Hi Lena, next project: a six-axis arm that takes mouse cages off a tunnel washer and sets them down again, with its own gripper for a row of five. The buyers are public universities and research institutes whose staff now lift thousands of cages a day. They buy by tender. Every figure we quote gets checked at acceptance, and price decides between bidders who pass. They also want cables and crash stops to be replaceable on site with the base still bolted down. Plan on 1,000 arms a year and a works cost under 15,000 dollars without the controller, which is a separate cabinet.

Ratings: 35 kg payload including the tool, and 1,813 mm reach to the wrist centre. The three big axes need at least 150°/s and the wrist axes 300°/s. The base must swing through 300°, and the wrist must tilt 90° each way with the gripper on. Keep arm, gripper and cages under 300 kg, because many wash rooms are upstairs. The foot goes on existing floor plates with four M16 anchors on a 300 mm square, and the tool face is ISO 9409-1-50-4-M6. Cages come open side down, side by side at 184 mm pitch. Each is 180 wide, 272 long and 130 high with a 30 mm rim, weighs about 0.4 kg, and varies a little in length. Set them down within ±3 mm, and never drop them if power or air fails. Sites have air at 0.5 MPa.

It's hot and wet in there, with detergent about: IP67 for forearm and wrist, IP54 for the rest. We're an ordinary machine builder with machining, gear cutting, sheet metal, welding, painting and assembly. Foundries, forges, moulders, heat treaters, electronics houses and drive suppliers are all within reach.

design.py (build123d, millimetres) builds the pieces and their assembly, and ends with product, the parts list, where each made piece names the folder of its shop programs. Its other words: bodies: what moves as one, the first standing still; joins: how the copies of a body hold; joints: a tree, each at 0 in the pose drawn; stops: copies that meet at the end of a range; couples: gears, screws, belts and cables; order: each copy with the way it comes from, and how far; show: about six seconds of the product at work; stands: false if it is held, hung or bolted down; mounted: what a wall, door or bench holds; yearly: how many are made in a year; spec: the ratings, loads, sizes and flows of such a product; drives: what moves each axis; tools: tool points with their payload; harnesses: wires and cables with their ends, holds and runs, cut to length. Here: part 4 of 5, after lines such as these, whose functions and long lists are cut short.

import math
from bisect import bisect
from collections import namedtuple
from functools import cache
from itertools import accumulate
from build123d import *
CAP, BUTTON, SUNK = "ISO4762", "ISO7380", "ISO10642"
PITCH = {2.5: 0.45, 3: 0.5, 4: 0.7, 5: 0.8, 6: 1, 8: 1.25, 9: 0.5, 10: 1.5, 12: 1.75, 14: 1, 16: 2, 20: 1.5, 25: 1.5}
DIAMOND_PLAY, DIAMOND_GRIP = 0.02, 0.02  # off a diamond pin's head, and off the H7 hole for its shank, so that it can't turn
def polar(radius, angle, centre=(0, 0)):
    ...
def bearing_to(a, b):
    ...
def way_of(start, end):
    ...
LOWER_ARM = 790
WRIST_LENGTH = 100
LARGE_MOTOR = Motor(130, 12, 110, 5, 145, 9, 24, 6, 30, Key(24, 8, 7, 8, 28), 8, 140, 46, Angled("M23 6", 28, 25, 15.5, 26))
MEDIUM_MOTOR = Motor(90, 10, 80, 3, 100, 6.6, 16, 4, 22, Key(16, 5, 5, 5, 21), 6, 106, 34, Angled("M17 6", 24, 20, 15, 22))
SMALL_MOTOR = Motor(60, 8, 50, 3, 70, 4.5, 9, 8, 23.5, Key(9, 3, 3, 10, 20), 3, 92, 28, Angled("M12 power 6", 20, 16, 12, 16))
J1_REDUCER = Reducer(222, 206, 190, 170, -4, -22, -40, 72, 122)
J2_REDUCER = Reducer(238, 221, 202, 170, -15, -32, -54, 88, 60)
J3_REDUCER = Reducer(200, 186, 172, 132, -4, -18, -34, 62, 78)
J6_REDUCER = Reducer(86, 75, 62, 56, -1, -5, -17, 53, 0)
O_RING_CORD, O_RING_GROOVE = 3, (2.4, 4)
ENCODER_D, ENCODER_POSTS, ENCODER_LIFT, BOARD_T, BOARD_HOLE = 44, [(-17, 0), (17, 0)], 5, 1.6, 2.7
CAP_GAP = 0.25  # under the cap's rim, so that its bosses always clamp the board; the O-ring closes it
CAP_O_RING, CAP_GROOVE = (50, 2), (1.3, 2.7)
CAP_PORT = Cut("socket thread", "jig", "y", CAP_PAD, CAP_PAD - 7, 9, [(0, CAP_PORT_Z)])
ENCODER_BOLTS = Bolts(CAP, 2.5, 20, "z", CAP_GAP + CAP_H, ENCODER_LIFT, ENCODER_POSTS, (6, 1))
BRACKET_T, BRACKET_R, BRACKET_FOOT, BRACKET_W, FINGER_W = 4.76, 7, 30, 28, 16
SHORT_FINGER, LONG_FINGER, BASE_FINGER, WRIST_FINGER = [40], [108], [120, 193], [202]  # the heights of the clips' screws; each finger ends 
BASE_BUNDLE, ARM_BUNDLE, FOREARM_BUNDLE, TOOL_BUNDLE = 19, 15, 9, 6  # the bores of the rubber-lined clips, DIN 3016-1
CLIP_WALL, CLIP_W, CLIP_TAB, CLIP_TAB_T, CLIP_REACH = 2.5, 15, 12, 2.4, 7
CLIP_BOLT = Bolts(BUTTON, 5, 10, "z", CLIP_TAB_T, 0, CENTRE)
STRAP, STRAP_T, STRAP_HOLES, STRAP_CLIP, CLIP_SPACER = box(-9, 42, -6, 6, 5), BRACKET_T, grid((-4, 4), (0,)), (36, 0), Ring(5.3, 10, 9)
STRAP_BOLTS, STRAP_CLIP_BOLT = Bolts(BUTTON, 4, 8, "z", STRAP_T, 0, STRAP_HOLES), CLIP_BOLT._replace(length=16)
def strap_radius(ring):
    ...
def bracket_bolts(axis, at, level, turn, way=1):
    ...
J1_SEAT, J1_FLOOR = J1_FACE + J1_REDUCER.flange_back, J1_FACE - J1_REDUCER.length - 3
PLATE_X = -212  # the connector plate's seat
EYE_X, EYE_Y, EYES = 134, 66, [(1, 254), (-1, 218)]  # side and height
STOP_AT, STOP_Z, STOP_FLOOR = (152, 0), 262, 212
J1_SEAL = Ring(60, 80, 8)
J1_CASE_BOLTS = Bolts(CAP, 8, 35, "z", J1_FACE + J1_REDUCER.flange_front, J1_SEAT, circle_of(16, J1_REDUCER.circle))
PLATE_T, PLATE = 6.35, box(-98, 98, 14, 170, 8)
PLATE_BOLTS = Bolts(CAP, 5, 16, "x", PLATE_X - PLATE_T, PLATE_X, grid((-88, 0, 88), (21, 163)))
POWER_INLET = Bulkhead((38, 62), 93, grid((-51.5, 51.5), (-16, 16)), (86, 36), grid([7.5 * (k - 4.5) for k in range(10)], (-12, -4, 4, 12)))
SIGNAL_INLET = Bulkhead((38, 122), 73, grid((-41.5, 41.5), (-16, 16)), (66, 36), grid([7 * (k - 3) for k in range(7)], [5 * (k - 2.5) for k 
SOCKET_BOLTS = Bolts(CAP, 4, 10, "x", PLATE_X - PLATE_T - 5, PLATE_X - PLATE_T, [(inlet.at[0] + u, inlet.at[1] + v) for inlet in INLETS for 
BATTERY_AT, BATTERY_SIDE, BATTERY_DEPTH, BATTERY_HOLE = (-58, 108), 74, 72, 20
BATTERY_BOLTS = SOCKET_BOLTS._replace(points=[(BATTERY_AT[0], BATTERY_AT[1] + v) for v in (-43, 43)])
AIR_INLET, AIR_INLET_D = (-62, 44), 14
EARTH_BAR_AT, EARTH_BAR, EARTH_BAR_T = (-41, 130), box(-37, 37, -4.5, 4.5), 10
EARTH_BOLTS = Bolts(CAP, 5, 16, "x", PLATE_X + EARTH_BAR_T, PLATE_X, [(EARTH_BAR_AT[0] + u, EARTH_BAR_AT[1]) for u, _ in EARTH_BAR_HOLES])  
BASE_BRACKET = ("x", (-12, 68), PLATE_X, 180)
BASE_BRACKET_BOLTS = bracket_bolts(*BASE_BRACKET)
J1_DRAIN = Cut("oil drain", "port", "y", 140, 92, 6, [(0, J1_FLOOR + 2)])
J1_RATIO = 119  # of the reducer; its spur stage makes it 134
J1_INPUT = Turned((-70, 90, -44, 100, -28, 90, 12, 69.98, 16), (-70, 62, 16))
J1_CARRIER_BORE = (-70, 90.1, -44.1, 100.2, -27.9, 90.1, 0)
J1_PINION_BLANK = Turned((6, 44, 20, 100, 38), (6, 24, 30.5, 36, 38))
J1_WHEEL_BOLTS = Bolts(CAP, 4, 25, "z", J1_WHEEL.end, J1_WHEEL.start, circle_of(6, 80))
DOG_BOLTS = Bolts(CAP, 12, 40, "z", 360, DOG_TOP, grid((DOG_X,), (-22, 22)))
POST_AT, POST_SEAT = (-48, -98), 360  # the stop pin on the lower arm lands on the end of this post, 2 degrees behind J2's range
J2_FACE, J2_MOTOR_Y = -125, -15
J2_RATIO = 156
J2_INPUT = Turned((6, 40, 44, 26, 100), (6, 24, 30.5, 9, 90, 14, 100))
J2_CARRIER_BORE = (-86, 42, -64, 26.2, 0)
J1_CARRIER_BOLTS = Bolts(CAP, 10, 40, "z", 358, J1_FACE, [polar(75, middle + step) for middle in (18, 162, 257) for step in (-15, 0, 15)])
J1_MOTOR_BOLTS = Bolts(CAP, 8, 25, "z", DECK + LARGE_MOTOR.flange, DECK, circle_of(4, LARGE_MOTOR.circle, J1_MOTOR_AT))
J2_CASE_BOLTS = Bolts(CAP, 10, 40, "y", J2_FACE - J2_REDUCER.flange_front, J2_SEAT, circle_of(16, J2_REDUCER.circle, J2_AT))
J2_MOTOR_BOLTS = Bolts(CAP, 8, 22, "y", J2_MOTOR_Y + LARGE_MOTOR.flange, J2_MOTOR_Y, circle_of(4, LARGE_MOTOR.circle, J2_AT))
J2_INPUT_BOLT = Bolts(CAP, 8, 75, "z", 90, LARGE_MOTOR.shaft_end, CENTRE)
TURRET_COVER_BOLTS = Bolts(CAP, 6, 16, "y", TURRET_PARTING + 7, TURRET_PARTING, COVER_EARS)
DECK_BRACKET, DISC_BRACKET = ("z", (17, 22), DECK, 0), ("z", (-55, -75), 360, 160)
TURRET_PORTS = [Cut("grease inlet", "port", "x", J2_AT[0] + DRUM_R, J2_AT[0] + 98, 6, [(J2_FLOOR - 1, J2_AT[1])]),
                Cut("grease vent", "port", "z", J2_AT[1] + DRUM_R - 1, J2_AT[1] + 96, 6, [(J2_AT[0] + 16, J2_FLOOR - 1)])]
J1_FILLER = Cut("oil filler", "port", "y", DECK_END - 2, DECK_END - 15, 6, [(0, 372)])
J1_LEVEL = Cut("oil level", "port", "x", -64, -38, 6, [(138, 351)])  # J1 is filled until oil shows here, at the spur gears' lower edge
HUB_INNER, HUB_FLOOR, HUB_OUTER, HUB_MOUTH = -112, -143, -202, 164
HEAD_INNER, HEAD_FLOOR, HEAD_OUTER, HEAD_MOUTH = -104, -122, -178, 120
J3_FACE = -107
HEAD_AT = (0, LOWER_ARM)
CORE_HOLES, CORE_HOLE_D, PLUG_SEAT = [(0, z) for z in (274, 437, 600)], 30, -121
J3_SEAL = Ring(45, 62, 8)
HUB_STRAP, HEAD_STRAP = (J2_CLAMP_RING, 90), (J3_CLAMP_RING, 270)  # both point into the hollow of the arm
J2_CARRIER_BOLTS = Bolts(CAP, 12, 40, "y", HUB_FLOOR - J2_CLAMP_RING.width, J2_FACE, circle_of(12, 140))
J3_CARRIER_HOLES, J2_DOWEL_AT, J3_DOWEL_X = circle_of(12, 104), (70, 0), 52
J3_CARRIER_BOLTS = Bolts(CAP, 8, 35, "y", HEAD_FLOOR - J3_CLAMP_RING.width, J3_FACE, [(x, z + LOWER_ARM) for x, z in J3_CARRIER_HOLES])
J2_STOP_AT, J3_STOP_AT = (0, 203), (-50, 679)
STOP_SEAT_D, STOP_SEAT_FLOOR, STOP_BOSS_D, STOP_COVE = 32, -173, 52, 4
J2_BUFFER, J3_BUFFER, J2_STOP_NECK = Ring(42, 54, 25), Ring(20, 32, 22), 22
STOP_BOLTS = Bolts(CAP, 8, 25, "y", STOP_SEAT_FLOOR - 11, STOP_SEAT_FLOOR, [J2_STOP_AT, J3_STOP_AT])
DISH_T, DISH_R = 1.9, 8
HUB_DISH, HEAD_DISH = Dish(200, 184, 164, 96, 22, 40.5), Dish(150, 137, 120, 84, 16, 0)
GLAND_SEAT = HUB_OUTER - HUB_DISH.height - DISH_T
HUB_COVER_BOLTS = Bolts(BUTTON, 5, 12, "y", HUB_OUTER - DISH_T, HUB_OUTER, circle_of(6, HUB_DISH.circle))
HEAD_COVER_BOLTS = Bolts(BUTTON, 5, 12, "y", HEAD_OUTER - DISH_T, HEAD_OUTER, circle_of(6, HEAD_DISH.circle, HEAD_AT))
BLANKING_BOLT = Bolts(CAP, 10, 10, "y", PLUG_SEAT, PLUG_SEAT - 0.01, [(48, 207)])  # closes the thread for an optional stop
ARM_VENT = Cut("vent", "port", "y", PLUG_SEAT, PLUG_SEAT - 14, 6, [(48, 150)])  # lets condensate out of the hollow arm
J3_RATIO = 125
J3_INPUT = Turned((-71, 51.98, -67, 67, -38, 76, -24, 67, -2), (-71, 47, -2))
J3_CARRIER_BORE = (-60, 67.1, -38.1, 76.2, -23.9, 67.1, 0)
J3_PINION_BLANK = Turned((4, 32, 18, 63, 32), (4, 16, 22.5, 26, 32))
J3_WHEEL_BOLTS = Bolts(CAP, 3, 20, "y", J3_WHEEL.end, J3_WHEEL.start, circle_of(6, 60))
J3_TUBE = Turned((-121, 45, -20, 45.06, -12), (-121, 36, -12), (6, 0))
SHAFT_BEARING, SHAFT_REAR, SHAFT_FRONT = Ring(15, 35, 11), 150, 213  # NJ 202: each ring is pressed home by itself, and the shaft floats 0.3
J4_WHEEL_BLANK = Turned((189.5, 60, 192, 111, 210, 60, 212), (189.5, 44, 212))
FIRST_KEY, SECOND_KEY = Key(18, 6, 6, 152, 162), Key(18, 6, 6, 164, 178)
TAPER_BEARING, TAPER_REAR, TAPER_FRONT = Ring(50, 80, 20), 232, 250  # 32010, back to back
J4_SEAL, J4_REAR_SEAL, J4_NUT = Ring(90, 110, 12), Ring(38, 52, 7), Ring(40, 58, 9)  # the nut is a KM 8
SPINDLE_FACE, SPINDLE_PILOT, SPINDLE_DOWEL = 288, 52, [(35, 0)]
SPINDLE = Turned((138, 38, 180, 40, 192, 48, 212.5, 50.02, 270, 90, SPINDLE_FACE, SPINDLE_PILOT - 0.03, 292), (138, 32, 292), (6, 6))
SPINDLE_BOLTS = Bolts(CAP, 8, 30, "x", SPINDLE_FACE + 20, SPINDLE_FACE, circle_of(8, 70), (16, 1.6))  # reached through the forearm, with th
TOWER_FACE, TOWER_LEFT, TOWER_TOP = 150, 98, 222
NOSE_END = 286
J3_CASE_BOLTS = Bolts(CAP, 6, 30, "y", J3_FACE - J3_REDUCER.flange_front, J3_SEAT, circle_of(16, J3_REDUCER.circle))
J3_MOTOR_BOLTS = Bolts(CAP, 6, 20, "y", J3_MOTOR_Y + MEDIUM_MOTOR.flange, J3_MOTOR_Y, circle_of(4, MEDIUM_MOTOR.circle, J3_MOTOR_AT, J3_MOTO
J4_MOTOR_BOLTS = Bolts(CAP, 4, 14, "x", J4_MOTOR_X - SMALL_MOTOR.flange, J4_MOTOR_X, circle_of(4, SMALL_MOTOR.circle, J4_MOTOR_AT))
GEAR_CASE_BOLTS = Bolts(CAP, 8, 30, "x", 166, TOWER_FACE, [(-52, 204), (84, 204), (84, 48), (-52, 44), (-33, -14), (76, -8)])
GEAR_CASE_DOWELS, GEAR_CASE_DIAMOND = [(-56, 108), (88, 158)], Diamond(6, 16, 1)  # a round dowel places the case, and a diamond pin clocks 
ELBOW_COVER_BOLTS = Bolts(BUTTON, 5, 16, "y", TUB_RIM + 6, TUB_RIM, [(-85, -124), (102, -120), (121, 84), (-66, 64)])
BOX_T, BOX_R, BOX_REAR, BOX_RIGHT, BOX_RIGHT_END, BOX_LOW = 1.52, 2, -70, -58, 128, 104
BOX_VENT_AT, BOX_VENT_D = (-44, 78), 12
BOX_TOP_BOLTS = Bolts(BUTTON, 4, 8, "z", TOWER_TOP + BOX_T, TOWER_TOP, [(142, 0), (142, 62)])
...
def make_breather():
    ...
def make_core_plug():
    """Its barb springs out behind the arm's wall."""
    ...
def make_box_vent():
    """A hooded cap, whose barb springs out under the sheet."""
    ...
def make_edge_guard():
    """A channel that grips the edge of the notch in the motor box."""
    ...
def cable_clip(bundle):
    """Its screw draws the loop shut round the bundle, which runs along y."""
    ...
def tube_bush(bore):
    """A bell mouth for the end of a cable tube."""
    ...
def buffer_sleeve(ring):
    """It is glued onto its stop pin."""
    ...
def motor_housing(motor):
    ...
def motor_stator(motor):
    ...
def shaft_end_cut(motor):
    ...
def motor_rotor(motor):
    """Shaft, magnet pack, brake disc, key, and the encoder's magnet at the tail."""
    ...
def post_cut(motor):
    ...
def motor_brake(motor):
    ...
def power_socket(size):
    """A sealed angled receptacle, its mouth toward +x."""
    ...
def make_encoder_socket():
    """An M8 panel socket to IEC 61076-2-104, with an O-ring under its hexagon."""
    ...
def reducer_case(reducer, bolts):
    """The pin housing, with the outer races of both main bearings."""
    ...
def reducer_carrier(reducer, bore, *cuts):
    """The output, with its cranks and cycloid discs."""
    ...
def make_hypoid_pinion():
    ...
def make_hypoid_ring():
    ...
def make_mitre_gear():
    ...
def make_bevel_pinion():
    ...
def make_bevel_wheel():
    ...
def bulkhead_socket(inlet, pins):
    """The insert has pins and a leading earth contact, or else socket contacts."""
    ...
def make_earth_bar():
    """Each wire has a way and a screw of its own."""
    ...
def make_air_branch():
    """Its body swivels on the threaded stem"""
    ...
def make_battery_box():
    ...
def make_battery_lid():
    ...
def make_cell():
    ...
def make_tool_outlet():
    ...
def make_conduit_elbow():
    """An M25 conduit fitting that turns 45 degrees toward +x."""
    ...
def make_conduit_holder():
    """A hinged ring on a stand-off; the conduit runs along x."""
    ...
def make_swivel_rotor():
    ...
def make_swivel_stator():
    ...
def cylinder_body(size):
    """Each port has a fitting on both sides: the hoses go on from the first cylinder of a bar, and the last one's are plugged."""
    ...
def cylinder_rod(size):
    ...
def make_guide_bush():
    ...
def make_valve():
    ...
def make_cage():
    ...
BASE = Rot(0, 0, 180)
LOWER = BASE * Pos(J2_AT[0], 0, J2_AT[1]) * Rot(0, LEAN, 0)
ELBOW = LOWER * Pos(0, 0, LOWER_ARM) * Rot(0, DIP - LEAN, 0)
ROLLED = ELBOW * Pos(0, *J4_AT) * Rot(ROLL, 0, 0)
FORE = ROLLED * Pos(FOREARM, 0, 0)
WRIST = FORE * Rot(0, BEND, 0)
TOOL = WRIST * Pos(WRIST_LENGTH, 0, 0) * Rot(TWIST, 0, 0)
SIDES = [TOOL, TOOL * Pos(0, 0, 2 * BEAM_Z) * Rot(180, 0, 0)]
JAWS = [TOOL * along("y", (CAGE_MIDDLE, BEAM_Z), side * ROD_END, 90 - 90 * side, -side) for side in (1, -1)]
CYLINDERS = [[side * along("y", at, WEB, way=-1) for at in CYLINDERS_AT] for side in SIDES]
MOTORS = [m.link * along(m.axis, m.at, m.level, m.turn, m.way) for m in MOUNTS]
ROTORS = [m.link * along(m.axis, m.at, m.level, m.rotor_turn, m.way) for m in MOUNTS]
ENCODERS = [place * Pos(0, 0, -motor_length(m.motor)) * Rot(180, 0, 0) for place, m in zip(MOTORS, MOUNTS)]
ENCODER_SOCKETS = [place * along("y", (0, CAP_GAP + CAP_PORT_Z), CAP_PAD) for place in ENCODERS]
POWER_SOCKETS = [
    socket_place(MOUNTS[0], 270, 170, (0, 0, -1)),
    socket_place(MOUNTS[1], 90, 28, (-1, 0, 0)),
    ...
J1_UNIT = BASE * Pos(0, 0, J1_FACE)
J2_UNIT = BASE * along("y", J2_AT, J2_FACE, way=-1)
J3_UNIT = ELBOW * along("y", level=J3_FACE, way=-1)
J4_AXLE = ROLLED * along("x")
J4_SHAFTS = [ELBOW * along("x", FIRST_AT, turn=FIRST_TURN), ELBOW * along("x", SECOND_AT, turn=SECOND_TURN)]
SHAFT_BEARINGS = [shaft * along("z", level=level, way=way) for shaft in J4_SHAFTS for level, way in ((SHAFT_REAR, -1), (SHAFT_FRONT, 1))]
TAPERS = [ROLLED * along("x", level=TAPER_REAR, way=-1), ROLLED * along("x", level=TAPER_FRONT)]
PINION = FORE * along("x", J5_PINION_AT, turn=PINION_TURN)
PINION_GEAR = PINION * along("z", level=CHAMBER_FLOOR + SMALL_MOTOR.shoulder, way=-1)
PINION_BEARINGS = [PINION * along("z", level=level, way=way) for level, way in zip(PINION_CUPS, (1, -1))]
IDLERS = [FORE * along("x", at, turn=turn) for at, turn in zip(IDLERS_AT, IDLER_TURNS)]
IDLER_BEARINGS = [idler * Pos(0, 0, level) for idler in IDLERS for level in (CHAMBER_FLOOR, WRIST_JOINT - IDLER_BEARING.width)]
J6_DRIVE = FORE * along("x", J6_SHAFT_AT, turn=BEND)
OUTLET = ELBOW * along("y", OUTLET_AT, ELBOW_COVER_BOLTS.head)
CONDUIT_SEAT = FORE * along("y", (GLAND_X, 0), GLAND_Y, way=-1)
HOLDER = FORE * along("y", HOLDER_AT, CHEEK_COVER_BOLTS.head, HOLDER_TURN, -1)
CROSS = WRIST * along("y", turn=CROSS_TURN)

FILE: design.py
J6_INPUT_AXLE, J6_UNIT = WRIST * along("x", turn=180), WRIST * along("x", level=J6_FACE)
J6_AXLE = TOOL * along("x", level=-WRIST_LENGTH)
BEVELS = [J6_DRIVE * along("z", way=-1), CROSS * Pos(0, 0, J6_SHAFT_AT[0]), CROSS * along("z", way=-1), J6_INPUT_AXLE]
BEVEL_FRONTS = [apex * Pos(0, 0, front) for apex, front in zip(BEVELS, (MITRE_FRONT, MITRE_FRONT, PINION_FRONT, WHEEL_FRONT))]
SMALL_KEYS = [frame * Pos(0, 0, key.start - PINION_KEY.start) for frame, key in zip((PINION, J6_DRIVE, CROSS, CROSS, J6_INPUT_AXLE), (PINION_KEY, J6_SHAFT_KEY, *CROSS_KEYS, J6_INPUT_KEY))]
GEAR_SCREWS = [gear * Pos(0, 0, WRIST_GEAR.end) for gear in (*ROTORS[3:], PINION_GEAR)] + [front * along("z", way=-1) for front in BEVEL_FRONTS]


def on_port(link, port):
    return link * along(port.axis, port.points[0], port.start, way=way_of(port.end, port.start))


PORTS = [(BASE, TURRET_PORTS), (ELBOW, GEAR_CASE_PORTS), (FORE, WRIST_PORTS), (WRIST, BODY_PORTS)]
NIPPLES, VENTS = ([on_port(link, ports[k]) for link, ports in PORTS] for k in (0, 1))
OIL_PLUGS = [on_port(BASE, J1_DRAIN), on_port(BASE, J1_FILLER), *[on_port(ELBOW, port) for port in ELBOW_PORTS], on_port(BASE, J1_LEVEL)]


def on_plate(at):
    return BASE * along("x", at, PLATE_X - PLATE_T, way=-1)


def on_finger(link, bracket, height, turn, way=-1):
    """A clip's seat on the outside of a bracket's finger, or with way 1 on its inside."""
    return link * along(*bracket) * along("x", (0, height), BRACKET_T * (way > 0), turn, way)


def on_ring(at, floor, ring, turn):
    return LOWER * along("y", polar(strap_radius(ring), turn, at), floor - ring.width, turn, -1)


EARTH = BASE * along("x", EARTH_BAR_AT, PLATE_X)
BRANCHES = [on_port(on_plate(AIR_INLET), INLET_THREAD), on_port(OUTLET, OUTLET_THREAD)]
STRAPS = [on_ring((0, 0), HUB_FLOOR, *HUB_STRAP), on_ring(HEAD_AT, HEAD_FLOOR, *HEAD_STRAP)]
STRAP_CLIPS = [strap * along("z", STRAP_CLIP, STRAP_T + CLIP_SPACER.width, turn) for strap, turn in zip(STRAPS, (-105, 100))]
BASE_CLIPS = [*[on_finger(BASE, BASE_BRACKET, height, turn) for height, turn in zip(BASE_FINGER, (-30, 90))], on_finger(BASE, DECK_BRACKET, *SHORT_FINGER, 180)]
ARM_CLIPS = [on_finger(BASE, DISC_BRACKET, *SHORT_FINGER, 40, 1), *STRAP_CLIPS, on_finger(ELBOW, TUB_BRACKET, *LONG_FINGER, 0)]
FOREARM_CLIPS = [on_finger(ELBOW, TOWER_BRACKET, *LONG_FINGER, 0), on_finger(FORE, WRIST_BRACKET, *WRIST_FINGER, 180, 1)]
TOOL_CLIP = FOREARM_CLIPS[0] * along("z", level=CLIP_TAB_T, turn=180)  # the two share a screw


def in_groove(reducer):
    return Pos(0, 0, reducer.flange_back - 8 - O_RING_GROOVE[1] / 2)

# Each set of screws, with the frames that it stands in.
SCREWS = {
    "J1 case screw": (J1_CASE_BOLTS, BASE),
    "Stop screw": (STOP_BOLTS, LOWER),
    "Connector plate screw": (PLATE_BOLTS, BASE),
    "Socket screw": (SOCKET_BOLTS, BASE),
    "Battery box screw": (BATTERY_BOLTS, BASE),
    "Battery lid screw": (LID_BOLT, BASE),
    "Earth screw": (EARTH_BOLTS, BASE),
    "Base bracket screw": (BASE_BRACKET_BOLTS, BASE),
    "Clip screw": (CLIP_BOLT, *BASE_CLIPS, ARM_CLIPS[0], ARM_CLIPS[-1], TOOL_CLIP, FOREARM_CLIPS[-1]),
    "Strap screw": (STRAP_BOLTS, *STRAPS),
    "Strap clip screw": (STRAP_CLIP_BOLT, *STRAP_CLIPS),
    "J1 gear screw": (J1_WHEEL_BOLTS, BASE),
    "J1 carrier screw": (J1_CARRIER_BOLTS, BASE),
    "Dog screw": (DOG_BOLTS, BASE),
    "J1 motor screw": (J1_MOTOR_BOLTS, BASE),
    "J2 case screw": (J2_CASE_BOLTS, BASE),
    "J2 motor screw": (J2_MOTOR_BOLTS, BASE),
    "J2 input screw": (J2_INPUT_BOLT, ROTORS[1]),
    "Deck bracket screw": (bracket_bolts(*DECK_BRACKET), BASE),
    "Disc bracket screw": (bracket_bolts(*DISC_BRACKET), BASE),
    "Turret cover screw": (TURRET_COVER_BOLTS, BASE),
    "J2 carrier screw": (J2_CARRIER_BOLTS, LOWER),
    "J3 carrier screw": (J3_CARRIER_BOLTS, LOWER),
    "Hub cover screw": (HUB_COVER_BOLTS, LOWER),
    "Head cover screw": (HEAD_COVER_BOLTS, LOWER),
    "Blanking screw": (BLANKING_BOLT, LOWER),
    "J3 gear screw": (J3_WHEEL_BOLTS, ELBOW),
    "J3 case screw": (J3_CASE_BOLTS, ELBOW),
    "J3 motor screw": (J3_MOTOR_BOLTS, ELBOW),
    "J4 motor screw": (J4_MOTOR_BOLTS, ELBOW),
    "Gear case screw": (GEAR_CASE_BOLTS, ELBOW),
    "Tub bracket screw": (bracket_bolts(*TUB_BRACKET), ELBOW),
    "Tower bracket screw": (bracket_bolts(*TOWER_BRACKET), ELBOW),
    "Elbow cover screw": (ELBOW_COVER_BOLTS, ELBOW),
    "Box top screw": (BOX_TOP_BOLTS, ELBOW),
    "Box side screw": (BOX_SIDE_BOLTS, ELBOW),
    "Spindle screw": (SPINDLE_BOLTS, ROLLED),
    "Wrist bracket screw": (bracket_bolts(*WRIST_BRACKET), FORE),
    "Wrist screw": (WRIST_BOLTS, FORE),
    "Hatch screw": (HATCH_BOLTS, FORE),
    "Cheek cover screw": (CHEEK_COVER_BOLTS, FORE),
    "Motor plate screw": (MOTOR_PLATE_BOLTS, FORE),
    "J5 motor screw": (J5_MOTOR_BOLTS, FORE),
    "J6 motor screw": (J6_MOTOR_BOLTS, FORE),
    "J5 cap screw": (J5_CAP_BOLTS, FORE),
    "J5 ring screw": (J5_RING_BOLTS, WRIST),
    "Top cap screw": (TOP_CAP_BOLTS, WRIST),
    "J6 case screw": (J6_CASE_BOLTS, WRIST),
    "Flange screw": (FLANGE_BOLTS, J6_AXLE),
    "Stay screw": (STAY_BOLTS._replace(points=STAY_BOLTS.points + SWIVEL_BOLTS.points), WRIST),
    "Tool screw": (TOOL_BOLTS, TOOL),
    "Beam root screw": (BEAM_ROOT_BOLTS, *SIDES),
    "Beam screw": (BEAM_BOLTS, *SIDES),
    "Cylinder screw": (CYLINDER_BOLTS, *SIDES),
    "Guide screw": (GUIDE_BOLTS, *SIDES),
    "Rod screw": (ROD_BOLTS, *SIDES),
    "Valve screw": (VALVE_BOLTS, TOOL),
    "Hood top screw": (HOOD_TOP_BOLTS, TOOL),
    "Hood front screw": (HOOD_FRONT_BOLTS, TOOL),
}


def each(places, piece, shift=Location()):
    return [place * shift * piece for place in places]


def screws(name):
    b, *frames = SCREWS[name]
    return each([frame * along(b.axis, at, b.head, way=way_of(b.face, b.head)) for frame in frames for at in b.points], screw(b.standard, b.d, b.length, b.washer))


if __name__ == "__main__":
    assembly = Compound(children=[
        BASE * make_base(),  # Base-1
        BASE * Pos(0, 0, J1_FLOOR - J1_SEAL.width) * shaft_seal(J1_SEAL),  # J1 tube seal-1
        BASE * Pos(*STOP_AT) * make_j1_stop_pin(),  # J1 stop pin-1
        *each([BASE * along("x", (s * EYE_Y, z), s * EYE_X, 90, s) for s, z in EYES], make_eyebolt()),  # Eyebolt
        BASE * along("x", level=PLATE_X - PLATE_T) * make_connector_plate(),  # Connector plate-1
        on_plate(POWER_INLET.at) * bulkhead_socket(POWER_INLET, pins=True),  # Robot socket-1
        on_plate(SIGNAL_INLET.at) * bulkhead_socket(SIGNAL_INLET, pins=False),  # Signal socket-1
        on_plate(AIR_INLET) * make_air_inlet(),  # Air inlet-1
        on_plate(BATTERY_AT) * make_battery_box(),  # Battery box-1
        on_plate(BATTERY_AT) * Pos(0, 0, BATTERY_DEPTH) * make_battery_lid(),  # Battery lid-1
        *each([on_plate(BATTERY_AT) * Pos(*at, BATTERY_DEPTH - CELL_L) for at in CELLS], make_cell()),  # Cell
        EARTH * make_earth_bar(),  # Earth bar-1
        *each(BRANCHES, make_air_branch()),  # Air branch
        BASE * along(*BASE_BRACKET) * make_base_cable_bracket(),  # Base cable bracket-1
        *each([ELBOW * along(*TUB_BRACKET), ELBOW * along(*TOWER_BRACKET)], make_long_cable_bracket()),  # Long cable bracket
        *each(STRAPS, make_clip_strap()),  # Clip strap
        *each(STRAP_CLIPS, flat_ring(CLIP_SPACER), Pos(0, 0, -CLIP_SPACER.width)),  # Clip spacer
        *each(BASE_CLIPS, cable_clip(BASE_BUNDLE)),  # Base clip
        *each(ARM_CLIPS, cable_clip(ARM_BUNDLE)),  # Arm clip
        *each(FOREARM_CLIPS, cable_clip(FOREARM_BUNDLE)),  # Forearm clip
        TOOL_CLIP * cable_clip(TOOL_BUNDLE),  # Tool clip-1
        ELBOW * along("y", level=J3_TUBE.inner[0], way=-1) * tube_bush(J3_TUBE.inner[1]),  # J3 tube bush-1
        J4_AXLE * along("z", level=SPINDLE.inner[0], way=-1) * tube_bush(SPINDLE.inner[1]),  # Spindle bush-1
        J1_UNIT * reducer_case(J1_REDUCER, J1_CASE_BOLTS),  # J1 reducer case-1
        J1_UNIT * reducer_carrier(J1_REDUCER, J1_CARRIER_BORE, J1_CARRIER_THREADS),  # J1 reducer carrier-1
        J1_UNIT * round_piece(J1_INPUT, [J1_INPUT_THREADS]),  # J1 reducer input-1
        J1_UNIT * in_groove(J1_REDUCER) * o_ring(J1_REDUCER.body - 5, O_RING_CORD),  # J1 O-ring-1
        J1_UNIT * Pos(0, 0, -O_RING_GROOVE[0] / 2) * o_ring(J1_REDUCER.face_seal, O_RING_CORD),  # J1 carrier O-ring-1
        BASE * make_j1_centre_gear(),  # J1 centre gear-1
        BASE * make_j1_cable_tube(),  # J1 cable tube-1
        ROTORS[0] * make_j1_pinion(),  # J1 pinion-1
        ROTORS[0] * Pos(0, 0, J1_PINION_BLANK.inner[2]) * screw(CAP, 8, 16, (34, 2)),  # J1 pinion screw-1
        BASE * make_turret(),  # Turret-1
        BASE * make_stop_dog(),  # Stop dog-1
        BASE * Pos(*POST_AT) * make_j2_stop_post(),  # J2 stop post-1
        BASE * make_turret_cover(),  # Turret cover-1
        *each([BASE * along(*DECK_BRACKET), BASE * along(*DISC_BRACKET)], make_cable_bracket()),  # Cable bracket
        J2_UNIT * reducer_case(J2_REDUCER, J2_CASE_BOLTS),  # J2 reducer case-1
        LOWER * along("y", level=J2_FACE, way=-1) * reducer_carrier(J2_REDUCER, J2_CARRIER_BORE, J2_CARRIER_THREADS, J2_CARRIER_DOWEL),  # J2 reducer carrier-1
        ROTORS[1] * round_piece(J2_INPUT, keyway=LARGE_MOTOR.key),  # J2 reducer input-1
        J2_UNIT * in_groove(J2_REDUCER) * o_ring(J2_REDUCER.body - 5, O_RING_CORD),  # J2 O-ring-1
        J2_UNIT * Pos(0, 0, -O_RING_GROOVE[0] / 2) * o_ring(J2_REDUCER.face_seal, O_RING_CORD),  # J2 carrier O-ring-1
        LOWER * make_lower_arm(),  # Lower arm-1
        *each([LOWER * along("y", at, PLUG_SEAT) for at in CORE_HOLES], make_core_plug()),  # Core plug
        LOWER * along("y", J2_STOP_AT) * make_j2_stop_pin(),  # J2 stop pin-1
        LOWER * along("y", J2_STOP_AT, PLUG_SEAT) * buffer_sleeve(J2_BUFFER),  # J2 buffer-1
        LOWER * along("y", J3_STOP_AT) * make_j3_stop_pin(),  # J3 stop pin-1
        LOWER * along("y", J3_STOP_AT, PLUG_SEAT + STOP_COVE) * buffer_sleeve(J3_BUFFER),  # J3 buffer-1
        LOWER * along("y", level=HUB_FLOOR, way=-1) * make_j2_clamp_ring(),  # J2 clamp ring-1
        LOWER * along("y", HEAD_AT, HEAD_FLOOR, way=-1) * make_j3_clamp_ring(),  # J3 clamp ring-1
        LOWER * along("y", J2_DOWEL_AT, J2_FACE - 12) * dowel(10, 24),  # J2 carrier dowel-1
        LOWER * along("y", (J3_DOWEL_X, LOWER_ARM), J3_FACE - 10) * dowel(8, 20),  # J3 carrier dowel-1
        LOWER * along("y", level=HUB_OUTER - HUB_DISH.height) * make_hub_cover(),  # Hub cover-1
        LOWER * along("y", HEAD_AT, HEAD_OUTER - HEAD_DISH.height) * make_head_cover(),  # Head cover-1
        LOWER * along("y", level=GLAND_SEAT, way=-1) * make_gland(),  # Harness gland-1
        LOWER * along("y", level=GLAND_SEAT + DISH_T) * make_gland_nut(),  # Gland nut-1
        LOWER * along("y", HEAD_AT, J3_FACE - J3_SEAL.width) * shaft_seal(J3_SEAL),  # J3 tube seal-1
        J3_UNIT * reducer_case(J3_REDUCER, J3_CASE_BOLTS),  # J3 reducer case-1
        LOWER * along("y", HEAD_AT, J3_FACE, way=-1) * reducer_carrier(J3_REDUCER, J3_CARRIER_BORE, J3_CARRIER_THREADS, J3_CARRIER_DOWEL),  # J3 reducer carrier-1
        J3_UNIT * round_piece(J3_INPUT, [J3_INPUT_THREADS]),  # J3 reducer input-1
        J3_UNIT * in_groove(J3_REDUCER) * o_ring(J3_REDUCER.body - 5, O_RING_CORD),  # J3 O-ring-1
        J3_UNIT * Pos(0, 0, -O_RING_GROOVE[0] / 2) * o_ring(J3_REDUCER.face_seal, O_RING_CORD),  # J3 carrier O-ring-1
        ELBOW * along("y") * make_j3_centre_gear(),  # J3 centre gear-1
        ELBOW * along("y") * make_j3_cable_tube(),  # J3 cable tube-1
        ROTORS[2] * make_j3_pinion(),  # J3 pinion-1
        ROTORS[2] * Pos(0, 0, J3_PINION_BLANK.inner[2]) * screw(CAP, 6, 12, (24, 1.6)),  # J3 pinion screw-1
        ELBOW * make_elbow_casing(),  # Elbow casing-1
        ELBOW * make_elbow_cover(),  # Elbow cover-1
        OUTLET * make_tool_outlet(),  # Tool outlet-1
        ELBOW * make_j4_motor_box(),  # J4 motor box-1
        ELBOW * make_edge_guard(),  # Edge guard-1
        ELBOW * Pos(*BOX_VENT_AT, TOWER_TOP + BOX_T) * make_box_vent(),  # Box vent-1
        ELBOW * make_gear_case(),  # Gear case-1
        ELBOW * along("x", GEAR_CASE_DOWELS[0], TOWER_FACE - 8) * dowel(6, 16),  # Gear case dowel-1
        ELBOW * along("x", GEAR_CASE_DOWELS[1], TOWER_FACE - GEAR_CASE_DIAMOND.length / 2, bearing_to(*GEAR_CASE_DOWELS)) * diamond_pin(GEAR_CASE_DIAMOND),  # Gear case diamond pin-1
        J4_SHAFTS[0] * make_j4_first_shaft(),  # J4 first shaft-1
        J4_SHAFTS[0] * make_j4_first_wheel(),  # J4 first wheel-1
        J4_SHAFTS[0] * parallel_key(FIRST_KEY),  # First wheel key-1
        J4_SHAFTS[1] * make_j4_second_shaft(),  # J4 second shaft-1
        J4_SHAFTS[1] * make_j4_second_wheel(),  # J4 second wheel-1
        J4_SHAFTS[1] * parallel_key(SECOND_KEY),  # Second wheel key-1
        *each(SHAFT_BEARINGS, roller_outer(SHAFT_BEARING)),  # Shaft bearing outer
        *each(SHAFT_BEARINGS, roller_inner(SHAFT_BEARING)),  # Shaft bearing inner
        J4_AXLE * make_j4_spindle(),  # J4 spindle-1
        J4_AXLE * make_j4_output_wheel(),  # J4 output wheel-1
        J4_AXLE * make_cone_spacer(),  # Cone spacer-1
        J4_AXLE * Pos(*SPINDLE_DOWEL[0], SPINDLE_FACE - 8) * spring_pin(6, 16),  # Spindle dowel-1
        J4_AXLE * Pos(0, 0, J4_WHEEL_BLANK.outer[0] - J4_NUT.width) * make_lock_nut(),  # Spindle nut-1
        *each(TAPERS, taper_cup(TAPER_BEARING)),  # Taper bearing cup
        *each(TAPERS, taper_cone(TAPER_BEARING)),  # Taper bearing cone
        ROLLED * along("x", level=NOSE_END, way=-1) * shaft_seal(J4_SEAL),  # J4 seal-1
        J4_AXLE * Pos(0, 0, TOWER_FACE - J4_REAR_SEAL.width) * shaft_seal(J4_REAR_SEAL),  # J4 rear seal-1
        FORE * make_forearm(),  # Forearm-1
        FORE * along("y", level=HATCH_Y, way=-1) * make_hatch_gasket(),  # Hatch gasket-1
        FORE * along("y", level=HATCH_Y - GASKET_FITTED, way=-1) * make_forearm_hatch(),  # Forearm hatch-1
        FORE * along("z", BREATHER_AT, BREATHER_Z, way=-1) * make_breather(),  # Breather plug-1
        CONDUIT_SEAT * make_conduit_elbow(),  # Conduit elbow-1
        FORE * make_wrist_housing(),  # Wrist housing-1
        FORE * along("y", level=CHEEK_OUTER, way=-1) * make_cheek_gasket(),  # Cheek gasket-1
        FORE * along("y", level=CHEEK_OUTER - GASKET_FITTED, way=-1) * make_cheek_cover(),  # Cheek cover-1
        HOLDER * make_conduit_holder(),  # Conduit holder-1
        FORE * make_motor_plate(),  # Motor plate-1
        FORE * along("x", MOTOR_PLATE_DOWELS[0], WRIST_JOINT - 8) * dowel(4, 16),  # Motor plate dowel-1
        FORE * along("x", MOTOR_PLATE_DOWELS[1], WRIST_JOINT + MOTOR_PLATE_DIAMOND.length / 2, bearing_to(*MOTOR_PLATE_DOWELS), -1) * diamond_pin(MOTOR_PLATE_DIAMOND),  # Motor plate diamond pin-1
        FORE * along(*WRIST_BRACKET) * make_wrist_cable_bracket(),  # Wrist cable bracket-1
        *each(ROTORS[3:], make_motor_pinion()),  # Motor pinion
        PINION_GEAR * make_wrist_gear(),  # Wrist gear-1
        *each(GEAR_SCREWS, screw(CAP, 3, 8, (13, 1))),  # Gear screw
        *each(SMALL_KEYS, parallel_key(PINION_KEY)),  # Pinion key
        *each(IDLERS, make_j6_idler_shaft()),  # J6 idler shaft
        *each(IDLER_BEARINGS, ball_outer(IDLER_BEARING)),  # Idler bearing outer
        *each(IDLER_BEARINGS, ball_inner(IDLER_BEARING)),  # Idler bearing inner
        *each(PINION_BEARINGS, taper_cup(PINION_BEARING)),  # Pinion bearing outer
        *each(PINION_BEARINGS, taper_cone(PINION_BEARING)),  # Pinion bearing inner
        *each(PINION_BEARINGS, flat_ring(PINION_SHIM), Pos(0, 0, -PINION_SHIM.width)),  # Pinion shim
        PINION * Pos(0, 0, PINION_CLIP_X) * circlip(PINION_CLIP),  # Pinion circlip-1
        PINION * make_hypoid_pinion(),  # J5 hypoid pinion-1
        WRIST * along("y") * make_hypoid_ring(),  # J5 hypoid ring-1
        WRIST * along("y", level=J5_BEARING_Y, way=-1) * flat_ring(RING_SHIM),  # J5 ring shim-1
        *each([WRIST * along("y", at, RING_FACE + 0.2) for at in J5_RING_DOWELS], spring_pin(5, 20)),  # J5 ring dowel
        FORE * along("y", level=J5_BEARING_Y) * crossed_roller(J5_BEARING, 1),  # J5 bearing outer-1
        FORE * along("y", level=J5_BEARING_Y) * crossed_roller(J5_BEARING, -1),  # J5 bearing inner-1
        FORE * along("y", level=CAP_SHIM_Y) * flat_ring(CAP_SHIM),  # J5 cap shim-1
        FORE * along("y") * make_j5_bearing_cap(),  # J5 bearing cap-1
        FORE * along("y", level=J5_CAP.outer[-1], way=-1) * shaft_seal(J5_SEAL),  # J5 seal-1
        WRIST * make_wrist_body(),  # Wrist body-1
        WRIST * along("y") * make_wrist_top_cap(),  # Wrist top cap-1
        WRIST * along("y") * make_j5_seal_ring(),  # J5 seal ring-1

        J6_DRIVE * make_j6_drive_shaft(),  # J6 drive shaft-1
        J6_DRIVE * along("z", level=WRIST_JOINT, way=-1) * ball_outer(J6_REAR_BEARING),  # Rear drive bearing outer-1
        J6_DRIVE * along("z", level=WRIST_JOINT, way=-1) * ball_inner(J6_REAR_BEARING),  # Rear drive bearing inner-1
        J6_DRIVE * Pos(0, 0, J6_FRONT_X) * ball_outer(J6_FRONT_BEARING),  # Front drive bearing outer-1
        J6_DRIVE * Pos(0, 0, J6_FRONT_X) * ball_inner(J6_FRONT_BEARING),  # Front drive bearing inner-1
        *each(BEVELS[:2], make_mitre_gear()),  # Mitre gear
        CROSS * make_cross_shaft(),  # Cross shaft-1
        CROSS * make_cross_spacer(),  # Cross spacer-1
        *each([CROSS * Pos(0, 0, level) for level in CROSS_LEVELS], ball_outer(CROSS_BEARING)),  # Cross bearing outer
        *each([CROSS * Pos(0, 0, level) for level in CROSS_LEVELS], ball_inner(CROSS_BEARING)),  # Cross bearing inner
        CROSS * along("z", level=CROSS_LEVELS[0], way=-1) * circlip(CROSS_CLIP),  # Cross circlip-1
        BEVELS[2] * make_bevel_pinion(),  # Bevel pinion-1
        BEVELS[3] * make_bevel_wheel(),  # Bevel wheel-1
        *each(BEVEL_FRONTS, flat_ring(BEVEL_SHIM), Pos(0, 0, BEVEL_L)),  # Bevel shim
        J6_UNIT * reducer_case(J6_REDUCER, J6_CASE_BOLTS),  # J6 reducer case-1
        J6_AXLE * Pos(0, 0, J6_FACE) * reducer_carrier(J6_REDUCER, J6_CARRIER_BORE, J6_CARRIER_THREADS),  # J6 reducer carrier-1
        J6_INPUT_AXLE * round_piece(J6_INPUT, [J6_INPUT_END], keyseats=[J6_INPUT_KEY]),  # J6 reducer input-1
        J6_UNIT * in_groove(J6_REDUCER) * o_ring(J6_REDUCER.body - 5, O_RING_CORD),  # J6 O-ring-1
        J6_AXLE * make_tool_flange(),  # Tool flange-1
        *each(MOTORS[:2], motor_housing(LARGE_MOTOR)),  # Large motor housing
        *each(MOTORS[:2], motor_stator(LARGE_MOTOR)),  # Large motor stator
        *each(ROTORS[:2], motor_rotor(LARGE_MOTOR)),  # Large motor rotor
        *each(MOTORS[:2], motor_brake(LARGE_MOTOR)),  # Large motor brake
        *each(POWER_SOCKETS[:2], power_socket(LARGE_MOTOR.socket)),  # Large motor socket
        *each(MOTORS[:2], o_ring(LARGE_MOTOR.pilot + 1, 2), Pos(0, 0, -0.8)),  # Large motor O-ring
        MOTORS[2] * motor_housing(MEDIUM_MOTOR),  # Medium motor housing-1
        MOTORS[2] * motor_stator(MEDIUM_MOTOR),  # Medium motor stator-1
        ROTORS[2] * motor_rotor(MEDIUM_MOTOR),  # Medium motor rotor-1
        MOTORS[2] * motor_brake(MEDIUM_MOTOR),  # Medium motor brake-1
        POWER_SOCKETS[2] * power_socket(MEDIUM_MOTOR.socket),  # Medium motor socket-1
        MOTORS[2] * Pos(0, 0, -0.8) * o_ring(MEDIUM_MOTOR.pilot + 1, 2),  # Medium motor O-ring-1
        *each(MOTORS[3:], motor_housing(SMALL_MOTOR)),  # Small motor housing
        *each(MOTORS[3:], motor_stator(SMALL_MOTOR)),  # Small motor stator
        *each(ROTORS[3:], motor_rotor(SMALL_MOTOR)),  # Small motor rotor
        *each(MOTORS[3:], motor_brake(SMALL_MOTOR)),  # Small motor brake
        *each(POWER_SOCKETS[3:], power_socket(SMALL_MOTOR.socket)),  # Small motor socket
        *each(MOTORS[3:], o_ring(SMALL_MOTOR.pilot + 1, 2), Pos(0, 0, -0.8)),  # Small motor O-ring
        *each(ENCODERS, make_encoder_board(), Pos(0, 0, ENCODER_LIFT)),  # Encoder board
        *each(ENCODERS, make_encoder_cap(), Pos(0, 0, CAP_GAP)),  # Encoder cap
        *each(ENCODERS, o_ring(*CAP_O_RING), Pos(0, 0, (CAP_GAP - CAP_GROOVE[0]) / 2)),  # Encoder O-ring
        *each(ENCODER_SOCKETS, make_encoder_socket()),  # Encoder socket
        *each([place * Pos(*at, ENCODER_BOLTS.head) for place in ENCODERS for at in ENCODER_POSTS], screw(*ENCODER_BOLTS[:3], ENCODER_BOLTS.washer)),  # Encoder screw
        *each(NIPPLES, make_grease_nipple()),  # Grease nipple
        *each([*VENTS, on_port(LOWER, ARM_VENT)], make_vent_plug()),  # Vent plug
        *each(OIL_PLUGS, make_vent_plug()),  # Oil plug
        TOOL * along("x") * make_swivel_rotor(),  # Swivel rotor-1
        WRIST * along("x", level=WRIST_LENGTH) * make_swivel_stator(),  # Swivel stator-1
        WRIST * along("y", level=STAY_Y) * make_swivel_stay(),  # Swivel stay-1
        TOOL * make_head_plate(),  # Head plate-1
        TOOL * Pos(CROSS_BARS[0], 0, 0) * make_valve_bar(),  # Valve bar-1
        TOOL * Pos(CROSS_BARS[1], 0, 0) * make_end_bar(),  # End bar-1
        *each(SIDES, make_beam_root()),  # Beam root
        *each(SIDES, make_side_beam()),  # Side beam
        *each([side * along("y", at, WEB, way=-1) for side in SIDES for at in GUIDE_BOLTS.points], make_guide_pin()),  # Guide pin
        *each(CYLINDERS[0], cylinder_body(NEAR_CYLINDER)),  # Cylinder body
        *each(CYLINDERS[0], cylinder_rod(NEAR_CYLINDER)),  # Cylinder rod
        *each(CYLINDERS[1], cylinder_body(FAR_CYLINDER)),  # Far cylinder body
        *each(CYLINDERS[1], cylinder_rod(FAR_CYLINDER)),  # Far cylinder rod
        *each(JAWS, make_clamp_bar()),  # Clamp bar
        *each(JAWS, make_clamp_pad(), Pos(0, 0, JAW_T)),  # Clamp pad
        *each([jaw * Pos(x, 0, JAW_T - GUIDE_BUSH.width) for jaw in JAWS for x in GUIDES], make_guide_bush()),  # Guide bush
        TOOL * make_valve(),  # Valve-1
        TOOL * make_valve_hood(),  # Valve hood-1
        *each([TOOL * Pos(CAGE_FIRST + k * CAGE_PITCH, 0, CAGE_Z) for k in range(CAGES)], make_cage()),  # Cage
        *screws("J1 case screw"),  # J1 case screw
        *screws("Stop screw"),  # Stop screw
        *screws("Connector plate screw"),  # Connector plate screw
        *screws("Socket screw"),  # Socket screw
        *screws("Battery box screw"),  # Battery box screw
        *screws("Battery lid screw"),  # Battery lid screw
        *screws("Earth screw"),  # Earth screw
        *screws("Base bracket screw"),  # Base bracket screw
        *screws("Clip screw"),  # Clip screw
        *screws("Strap screw"),  # Strap screw
        *screws("Strap clip screw"),  # Strap clip screw
        *screws("J1 gear screw"),  # J1 gear screw
        *screws("J1 carrier screw"),  # J1 carrier screw
        *screws("Dog screw"),  # Dog screw
        *screws("J1 motor screw"),  # J1 motor screw
        *screws("J2 case screw"),  # J2 case screw
        *screws("J2 motor screw"),  # J2 motor screw
        *screws("J2 input screw"),  # J2 input screw
        *screws("Deck bracket screw"),  # Deck bracket screw
        *screws("Disc bracket screw"),  # Disc bracket screw
        *screws("Turret cover screw"),  # Turret cover screw
        *screws("J2 carrier screw"),  # J2 carrier screw
        *screws("J3 carrier screw"),  # J3 carrier screw
        *screws("Hub cover screw"),  # Hub cover screw
        *screws("Head cover screw"),  # Head cover screw
        *screws("Blanking screw"),  # Blanking screw
        *screws("J3 gear screw"),  # J3 gear screw
        *screws("J3 case screw"),  # J3 case screw
        *screws("J3 motor screw"),  # J3 motor screw
        *screws("J4 motor screw"),  # J4 motor screw
        *screws("Gear case screw"),  # Gear case screw
        *screws("Tub bracket screw"),  # Tub bracket screw
        *screws("Tower bracket screw"),  # Tower bracket screw
        *screws("Wrist bracket screw"),  # Wrist bracket screw
        *screws("Elbow cover screw"),  # Elbow cover screw
        *screws("Box top screw"),  # Box top screw
        *screws("Box side screw"),  # Box side screw
        *screws("Spindle screw"),  # Spindle screw
        *screws("Wrist screw"),  # Wrist screw
        *screws("Hatch screw"),  # Hatch screw
        *screws("Cheek cover screw"),  # Cheek cover screw
        *screws("Motor plate screw"),  # Motor plate screw
        *screws("J5 motor screw"),  # J5 motor screw
        *screws("J6 motor screw"),  # J6 motor screw
        *screws("J5 cap screw"),  # J5 cap screw
        *screws("J5 ring screw"),  # J5 ring screw
        *screws("Top cap screw"),  # Top cap screw
        *screws("J6 case screw"),  # J6 case screw
        *screws("Flange screw"),  # Flange screw
        *screws("Stay screw"),  # Stay screw
        *screws("Tool screw"),  # Tool screw
        *screws("Beam root screw"),  # Beam root screw
        *screws("Beam screw"),  # Beam screw
        *screws("Cylinder screw"),  # Cylinder screw
        *screws("Guide screw"),  # Guide screw
        *screws("Rod screw"),  # Rod screw
        *screws("Valve screw"),  # Valve screw
        *screws("Hood top screw"),  # Hood top screw
        *screws("Hood front screw"),  # Hood front screw
    ])


# ---------------------------------------------------------------- pieces

YELLOW, GROUND, BLACK = "#f2d80a paint", "ground steel", "black plastic"
CAST_LIGHT, CASE_STEEL, SHAFT_STEEL, LIGHT = "aluminium A356", "case-hardening steel 16MnCr5", "alloy steel 42CrMo4", "aluminium 6061-T6"


def made(material, finish, *names):
    return {name: {"folder": name.lower().replace(" ", "_"), "material": material, "finish": finish} for name in names}


def threads_of(cut):
    return [{"male": False, "d": cut.d, "pitch": PITCH[cut.d], "from": list(spot(cut.axis, *at, cut.start)), "to": list(spot(cut.axis, *at, cut.end))} for at in cut.points]


def thread(d, length, pitch=None, male=True):
    return [{"male": male, "d": d, "pitch": pitch or PITCH[d], "from": [0, 0, 0], "to": [0, 0, -length if male else length]}]


def bought(name, material, finish, grams=None, threads=None):
    entry = {"bought": name, "material": material, "finish": finish, "grams": grams, "threads": threads}
    return {word: value for word, value in entry.items() if value}


def diamond_entry(pin):
    return bought(f"diamond locating pin {pin.d} m6 x {pin.length}, straight, head {pin.d - DIAMOND_PLAY:g} h5 on lands of {pin.land:g}, hardened and ground", "bearing steel 100Cr6", "ground steel")


def seal_entry(ring):
    return bought(f"rotary shaft seal {ring.bore} x {ring.outer} x {ring.width}, type A, nbr", "rubber NBR", "black rubber")


def key_entry(key):
    return bought(f"parallel key DIN 6885 A {key.width} x {key.height} x {key.end - key.start:g}", "steel C45", "steel")


def motor_entries(size, motor, rating, grams):
    name = f"AC servo motor {rating}, 400 V, flange {motor.side}, with 24 V spring-applied brake"
    return {
        f"{size} motor housing": bought(name, "aluminium", "black paint", grams[0]),
        f"{size} motor stator": bought(name, "electrical steel and copper", "copper", grams[1]),
        f"{size} motor rotor": bought(name, "steel", GROUND, grams[2], threads_of(shaft_end_cut(motor))),
        f"{size} motor brake": bought(name, "steel", "dark grey paint", grams[3], threads_of(post_cut(motor))),
        f"{size} motor socket": bought(name, "zinc", "nickel", grams[4]),
        f"{size} motor O-ring": {"bought": f"ORING {motor.pilot + 1}x2"},
    }


def reducer_entries(joint, reducer, name, grams, carrier, shaft=None, finish="blackened steel"):
    return {
        f"{joint} reducer case": bought(name, "hardened steel", finish, grams[0]),
        f"{joint} reducer carrier": bought(name, "hardened steel", GROUND, grams[1], threads_of(carrier)),
        f"{joint} reducer input": bought(name, "hardened steel", "steel", grams[2], shaft and threads_of(shaft)),
        f"{joint} O-ring": {"bought": f"ORING {reducer.body - 5}x{O_RING_CORD}"},
        **({f"{joint} carrier O-ring": {"bought": f"ORING {reducer.face_seal}x{O_RING_CORD}"}} if reducer.face_seal else {}),
    }


def cylinder_entries(piece, size, grams):
    name = f"short-stroke air cylinder {size.bore} x {size.stroke} with push-in fittings and reed switch"
    return {f"{piece} body": bought(name, "aluminium", "aluminium", grams[0], threads_of(CYLINDER_THREADS)),
            f"{piece} rod": bought(name, "stainless steel", "stainless steel", grams[1], threads_of(ROD_THREAD))}


def both_rings(name, entry):
    return {f"{name} outer": entry, f"{name} inner": entry}


def washer_screw(d, length, washer):
    return bought(f"socket screw M{d} x {length} with captive washer {washer}", "steel", "blackened steel", None, thread(d, length))


def screw_entry(b):
    plain = {"bought": f"{b.standard} M{b.d}x{b.length}", "finish": "stainless steel" if b.standard == BUTTON else "blackened steel"}
    return washer_screw(b.d, b.length, b.washer[0]) if b.washer[0] else plain


J5_SET = f"of a lapped high-ratio hypoid pair, module {HYPOID_MODULE}, {HYPOID_RATIO} to 1"
TAPER = "taper roller bearing 32010, 50 x 80 x 20"
BATTERY_BOX = "panel battery box for 4 D cells, 6 V, with 0.5 A resettable fuse and leads"
SWIVEL = "rotary feed-through for ISO 9409-1-50, one air passage and a 6-way slip ring"
PIECES = {
    **made("cast iron", "#2b2c33 paint", "Base"),
    **made("cast iron", YELLOW, "Turret"),
    **made("ductile iron", YELLOW, "Wrist body"),
    **made(CAST_LIGHT, YELLOW, "Turret cover", "Lower arm", "Elbow casing", "Elbow cover", "Gear case", "Forearm", "Wrist housing"),
    **made("aluminium 5052-H32", YELLOW, "J4 motor box", "Forearm hatch", "Cheek cover", "Hub cover", "Head cover", "Swivel stay"),
    **made(CASE_STEEL, GROUND, "J1 centre gear", "J1 pinion", "J3 centre gear", "J3 pinion", "Motor pinion", "J4 first shaft", "J4 second shaft",
           "J4 first wheel", "J4 second wheel", "J4 output wheel", "Wrist gear", "J6 idler shaft", "J6 drive shaft", "J5 seal ring"),
    **made(SHAFT_STEEL, "steel", "J4 spindle", "Cross shaft", "Tool flange"),
    **made(SHAFT_STEEL, "blackened steel", "J1 stop pin", "J2 clamp ring", "J3 clamp ring"),
    **made("steel C45", "steel", "J1 cable tube", "J3 cable tube", "Cone spacer", "Cross spacer"),
    **made("steel C45", "blackened steel", "J2 stop pin", "J3 stop pin", "J5 bearing cap"),
    **made("steel C45", YELLOW, "Stop dog", "J2 stop post"),
    **made("structural steel S355", "zinc steel", "Connector plate", "Cable bracket", "Long cable bracket", "Wrist cable bracket", "Base cable bracket", "Clip strap"),
    **made(LIGHT, YELLOW, "Wrist top cap"),
    **made(LIGHT, "aluminium", "Motor plate", "Head plate", "Beam root", "Valve bar", "End bar", "Clamp bar"),
    **made("stainless steel 304", "stainless steel", "Side beam", "Valve hood"),
    **made("stainless steel 303", "stainless steel", "Guide pin"),
    **made("foam", "light grey rubber", "Clamp pad"),
    **made("rubber NBR", "black rubber", "Hatch gasket", "Cheek gasket"),
    **made("FR4", "green plastic", "Encoder board"),
    **made("PA6-GF30", "#c0281e plastic", "Encoder cap"),
    **motor_entries("Large", LARGE_MOTOR, "2.7 kW, 12 N m, 5000 rpm", (1900, 5000, 3100, 2400, 90)),
    **motor_entries("Medium", MEDIUM_MOTOR, "1.4 kW, 5.5 N m, 6000 rpm", (750, 2000, 1100, 900, 60)),
    **motor_entries("Small", SMALL_MOTOR, "0.5 kW, 1.8 N m, 6000 rpm", (280, 750, 380, 380, 30)),
    **reducer_entries("J1", J1_REDUCER, f"hollow cycloidal reducer 222 with main bearings and seal, {J1_RATIO} to 1, 980 N m", (5200, 6800, 2200), J1_CARRIER_THREADS, J1_INPUT_THREADS),
    **reducer_entries("J2", J2_REDUCER, f"two-stage cycloidal reducer 238 with main bearings and seal, {J2_RATIO} to 1, 1600 N m", (8200, 13400, 450), J2_CARRIER_THREADS),
    **reducer_entries("J3", J3_REDUCER, f"hollow cycloidal reducer 200 with main bearings and seal, {J3_RATIO} to 1, 890 N m", (5300, 4400, 1000), J3_CARRIER_THREADS, J3_INPUT_THREADS, YELLOW),
    **reducer_entries("J6", J6_REDUCER, f"cycloidal reducer 86 with seal and main bearings for 280 N m of tilt, {J6_RATIO} to 1, 78 N m", (560, 850, 110), J6_CARRIER_THREADS, J6_INPUT_END),
    "J5 hypoid pinion": bought(f"pinion {J5_SET}", "hardened steel", GROUND, None, threads_of(PINION_END)),
    "J5 hypoid ring": bought(f"ring gear {J5_SET}", "hardened steel", GROUND),
    "Mitre gear": bought(f"hardened and ground mitre gear, module {BEVEL_MODULE}, {BEVEL_PINION} teeth", "hardened steel", GROUND),
    "Bevel pinion": bought(f"hardened and ground bevel gear, module {BEVEL_MODULE}, {BEVEL_PINION} teeth", "hardened steel", GROUND),
    "Bevel wheel": bought(f"hardened and ground bevel gear, module {BEVEL_MODULE}, {BEVEL_WHEEL} teeth", "hardened steel", GROUND),
    **both_rings("Shaft bearing", bought("cylindrical roller bearing NJ 202, 15 x 35 x 11, 10.2 kN", "bearing steel", GROUND)),
    **both_rings("Idler bearing", {"bought": "BEARING 6900"}),
    **both_rings("Pinion bearing", bought("taper roller bearing 32004, 20 x 42 x 15, 24.2 kN", "bearing steel", GROUND)),
    **both_rings("Rear drive bearing", {"bought": "BEARING 688"}),
    **both_rings("Front drive bearing", {"bought": "BEARING 6801"}),
    **both_rings("Cross bearing", {"bought": "BEARING 6001"}),
    **{name: bought(f"shim ring DIN 988 {ring.bore:.0f} x {ring.outer:.0f} x {ring.width}", "steel", "steel")
       for name, ring in (("Pinion shim", PINION_SHIM), ("J5 ring shim", RING_SHIM), ("Bevel shim", BEVEL_SHIM))},
    "J5 cap shim": bought(f"precision shim ring {CAP_SHIM.bore} x {CAP_SHIM.outer:.0f}, graded in steps of 0.02", "steel", "steel"),
    **{name: {**bought(f"internal circlip DIN 472 {bearing.outer} x {clip.width}", "spring steel", "blackened steel"), "flexible": True}
       for name, bearing, clip in (("Pinion circlip", PINION_BEARING, PINION_CLIP), ("Cross circlip", CROSS_BEARING, CROSS_CLIP))},
    **both_rings("J5 bearing", bought("crossed roller bearing 50 x 80 x 13, split outer ring, 20.9 kN", "bearing steel", GROUND)),
    "Taper bearing cup": bought(TAPER, "bearing steel", GROUND, 120),
    "Taper bearing cone": bought(TAPER, "bearing steel", GROUND, 250),
    "Spindle nut": bought("self-locking bearing nut KM 8, M40 x 1.5", "steel", "steel", None, thread(J4_NUT.bore, J4_NUT.width, 1.5, male=False)),
    "J1 tube seal": seal_entry(J1_SEAL),
    "J3 tube seal": seal_entry(J3_SEAL),
    "J4 seal": seal_entry(J4_SEAL),
    "J4 rear seal": seal_entry(J4_REAR_SEAL),
    "J5 seal": seal_entry(J5_SEAL),
    "Pinion key": key_entry(PINION_KEY),
    "First wheel key": key_entry(FIRST_KEY),
    "Second wheel key": key_entry(SECOND_KEY),
    "J5 ring dowel": bought("heavy-duty coiled spring pin ISO 8748 5 x 20", "spring steel", "blackened steel"),
    "Gear case dowel": {"bought": "ISO2338 6x16"},
    "Gear case diamond pin": diamond_entry(GEAR_CASE_DIAMOND),
    "Spindle dowel": bought("heavy-duty coiled spring pin ISO 8748 6 x 16", "spring steel", "blackened steel"),
    "J2 carrier dowel": {"bought": "ISO2338 10x24"},
    "J3 carrier dowel": {"bought": "ISO2338 8x20"},
    "Motor plate dowel": {"bought": "ISO2338 4x16"},
    "Motor plate diamond pin": diamond_entry(MOTOR_PLATE_DIAMOND),
    "J1 pinion screw": washer_screw(8, 16, 34),
    "J3 pinion screw": washer_screw(6, 12, 24),
    "Gear screw": washer_screw(3, 8, 13),
    **{name: screw_entry(bolts) for name, (bolts, *_) in SCREWS.items()},
    "Encoder screw": washer_screw(ENCODER_BOLTS.d, ENCODER_BOLTS.length, "6 and bonded seal"),
    "Encoder O-ring": {"bought": "ORING {}x{}".format(*CAP_O_RING)},
    "Grease nipple": bought("straight grease nipple M6", "steel", "zinc steel", None, thread(6, 6)),
    "Vent plug": bought("hexagon sealing plug M6", "steel", "zinc steel", None, thread(6, 6)),
    "Oil plug": bought("magnetic oil plug M6 with sealing ring", "steel", "blackened steel", None, thread(6, 6)),
    "Eyebolt": bought("lifting eye bolt DIN 580 M16", "steel", "zinc steel", None, thread(16, 27)),
    "Core plug": bought("domed rubber hole plug 30", "rubber NBR", "black rubber"),
    "Breather plug": bought("membrane breather M20 x 1.5", "PA6", "light grey plastic", 6, thread(BREATHER_D, 6)),
    "Edge guard": bought("clip-on edge guard for 1.5 mm sheet", "TPE", BLACK),
    "Box vent": bought(f"snap-in rubber vent cap {BOX_VENT_D}", "rubber NBR", "black rubber"),
    **{name: bought("rubber buffer sleeve {} x {} x {}, 90 Shore A".format(*ring), "rubber NBR", "black rubber") for name, ring in (("J2 buffer", J2_BUFFER), ("J3 buffer", J3_BUFFER))},
    **{name: bought(f"rubber-lined cable clip DIN 3016-1, {bundle} x {CLIP_TAB}", "steel", "black rubber", grams)
       for name, bundle, grams in (("Base clip", BASE_BUNDLE, 11), ("Arm clip", ARM_BUNDLE, 9), ("Forearm clip", FOREARM_BUNDLE, 6), ("Tool clip", TOOL_BUNDLE, 5))},
    "Clip spacer": bought("spacer sleeve {} x {} x {}".format(*CLIP_SPACER), "steel", "zinc steel"),
    **{name: bought(f"bell-mouthed cable bush for a {tube.inner[1]} mm bore", "PA6", BLACK) for name, tube in (("J3 tube bush", J3_TUBE), ("Spindle bush", SPINDLE))},
    "Earth bar": bought("earth terminal bar, 8 screw ways for 0.5 to 6 mm2", "brass", "brass", 48),
    "Air branch": bought("push-in Y branch for two 4 mm hoses, with sealed stem M8", "brass", "nickel", 14, thread(BRANCH_STEM, BRANCH_IN)),
    "Harness gland": bought(f"split cable gland M40 x 1.5 with a slit insert for {ARM_BUNDLE} mm", "PA6", BLACK, 45, thread(40, 8, 1.5)),
    "Gland nut": bought("gland lock nut M40 x 1.5", "brass", "nickel", None, thread(40, 5, 1.5, male=False)),
    "Conduit elbow": bought("45 degree conduit gland M25 x 1.5", "PA6", "dark grey plastic", 25, thread(25, 8)),
    "Conduit holder": bought("hinged conduit clamp on a stand-off with stud M6", "PA6", BLACK, 30, thread(6, 12)),
    "Robot socket": bought("heavy-duty bulkhead socket 16 B with 40-pole pin insert and leading earth contact, 500 V 16 A", "aluminium", "grey paint", 190),
    "Signal socket": bought("heavy-duty bulkhead socket 10 B with 42-pole socket insert, 250 V 10 A", "aluminium", "grey paint", 160),
    "Encoder socket": bought("M8 8-pole panel socket, IP67, thread M9 x 0.5, with leads", "brass", "nickel", 6, thread(CAP_PORT.d, 4.5)),
    "Air inlet": bought("bulkhead push-in fitting for 6 mm hose, M14 x 1, with port M8", "brass", "nickel", 25, thread(AIR_INLET_D, 16) + threads_of(INLET_THREAD)),
    "Tool outlet": bought("panel feed-through M25 x 1.5 with an M8 6-pole socket on each side and a brass air union, M8 to 4 mm", "PA6", BLACK, 35,
                          thread(OUTLET_D, 10) + threads_of(OUTLET_THREAD)),
    "Battery box": bought(BATTERY_BOX, "ABS", BLACK, 110, threads_of(LID_THREAD)),
    "Battery lid": bought("lid with contact springs for the battery box", "ABS", BLACK, 25),
    "Cell": bought("alkaline D cell LR20, 1.5 V", "steel", "#b87333 paint", 140),
    "Swivel rotor": bought(SWIVEL, "aluminium", "aluminium", 420),
    "Swivel stator": bought(SWIVEL, "aluminium", "aluminium", 380, threads_of(STATOR_THREADS)),
    **cylinder_entries("Cylinder", NEAR_CYLINDER, (115, 24)),
    **cylinder_entries("Far cylinder", FAR_CYLINDER, (120, 30)),
    "Guide bush": bought("PTFE-lined bronze plain bush ISO 3547, 8 x 10 x 20", "bronze", "bronze", 4),
    "Valve": bought("5/2 double solenoid valve 24 V 1 W on a base with inlet check valve, twin outlets, throttle silencers and two sensor inputs", "aluminium", "grey plastic", 260),
    "Cage": {**bought("polysulfone mouse cage bottom", "PPSU", "clear amber #c9a23c", 400), "prop": True},
}

# ---------------------------------------------------------------- what moves as one


def one(*names):
    return [f"{name}-1" for name in names]


def some(name, *numbers):
    return [f"{name}-{number}" for number in numbers]


def every(*names):
    """All copies of these sets of screws."""
    return [f"{name}-{k + 1}" for name in names for k in range(len(SCREWS[name][0].points) * len(SCREWS[name][1:]))]


def side_of(name, side):
    copies = every(name)
    return copies[(side - 1) * len(copies) // 2: side * len(copies) // 2]
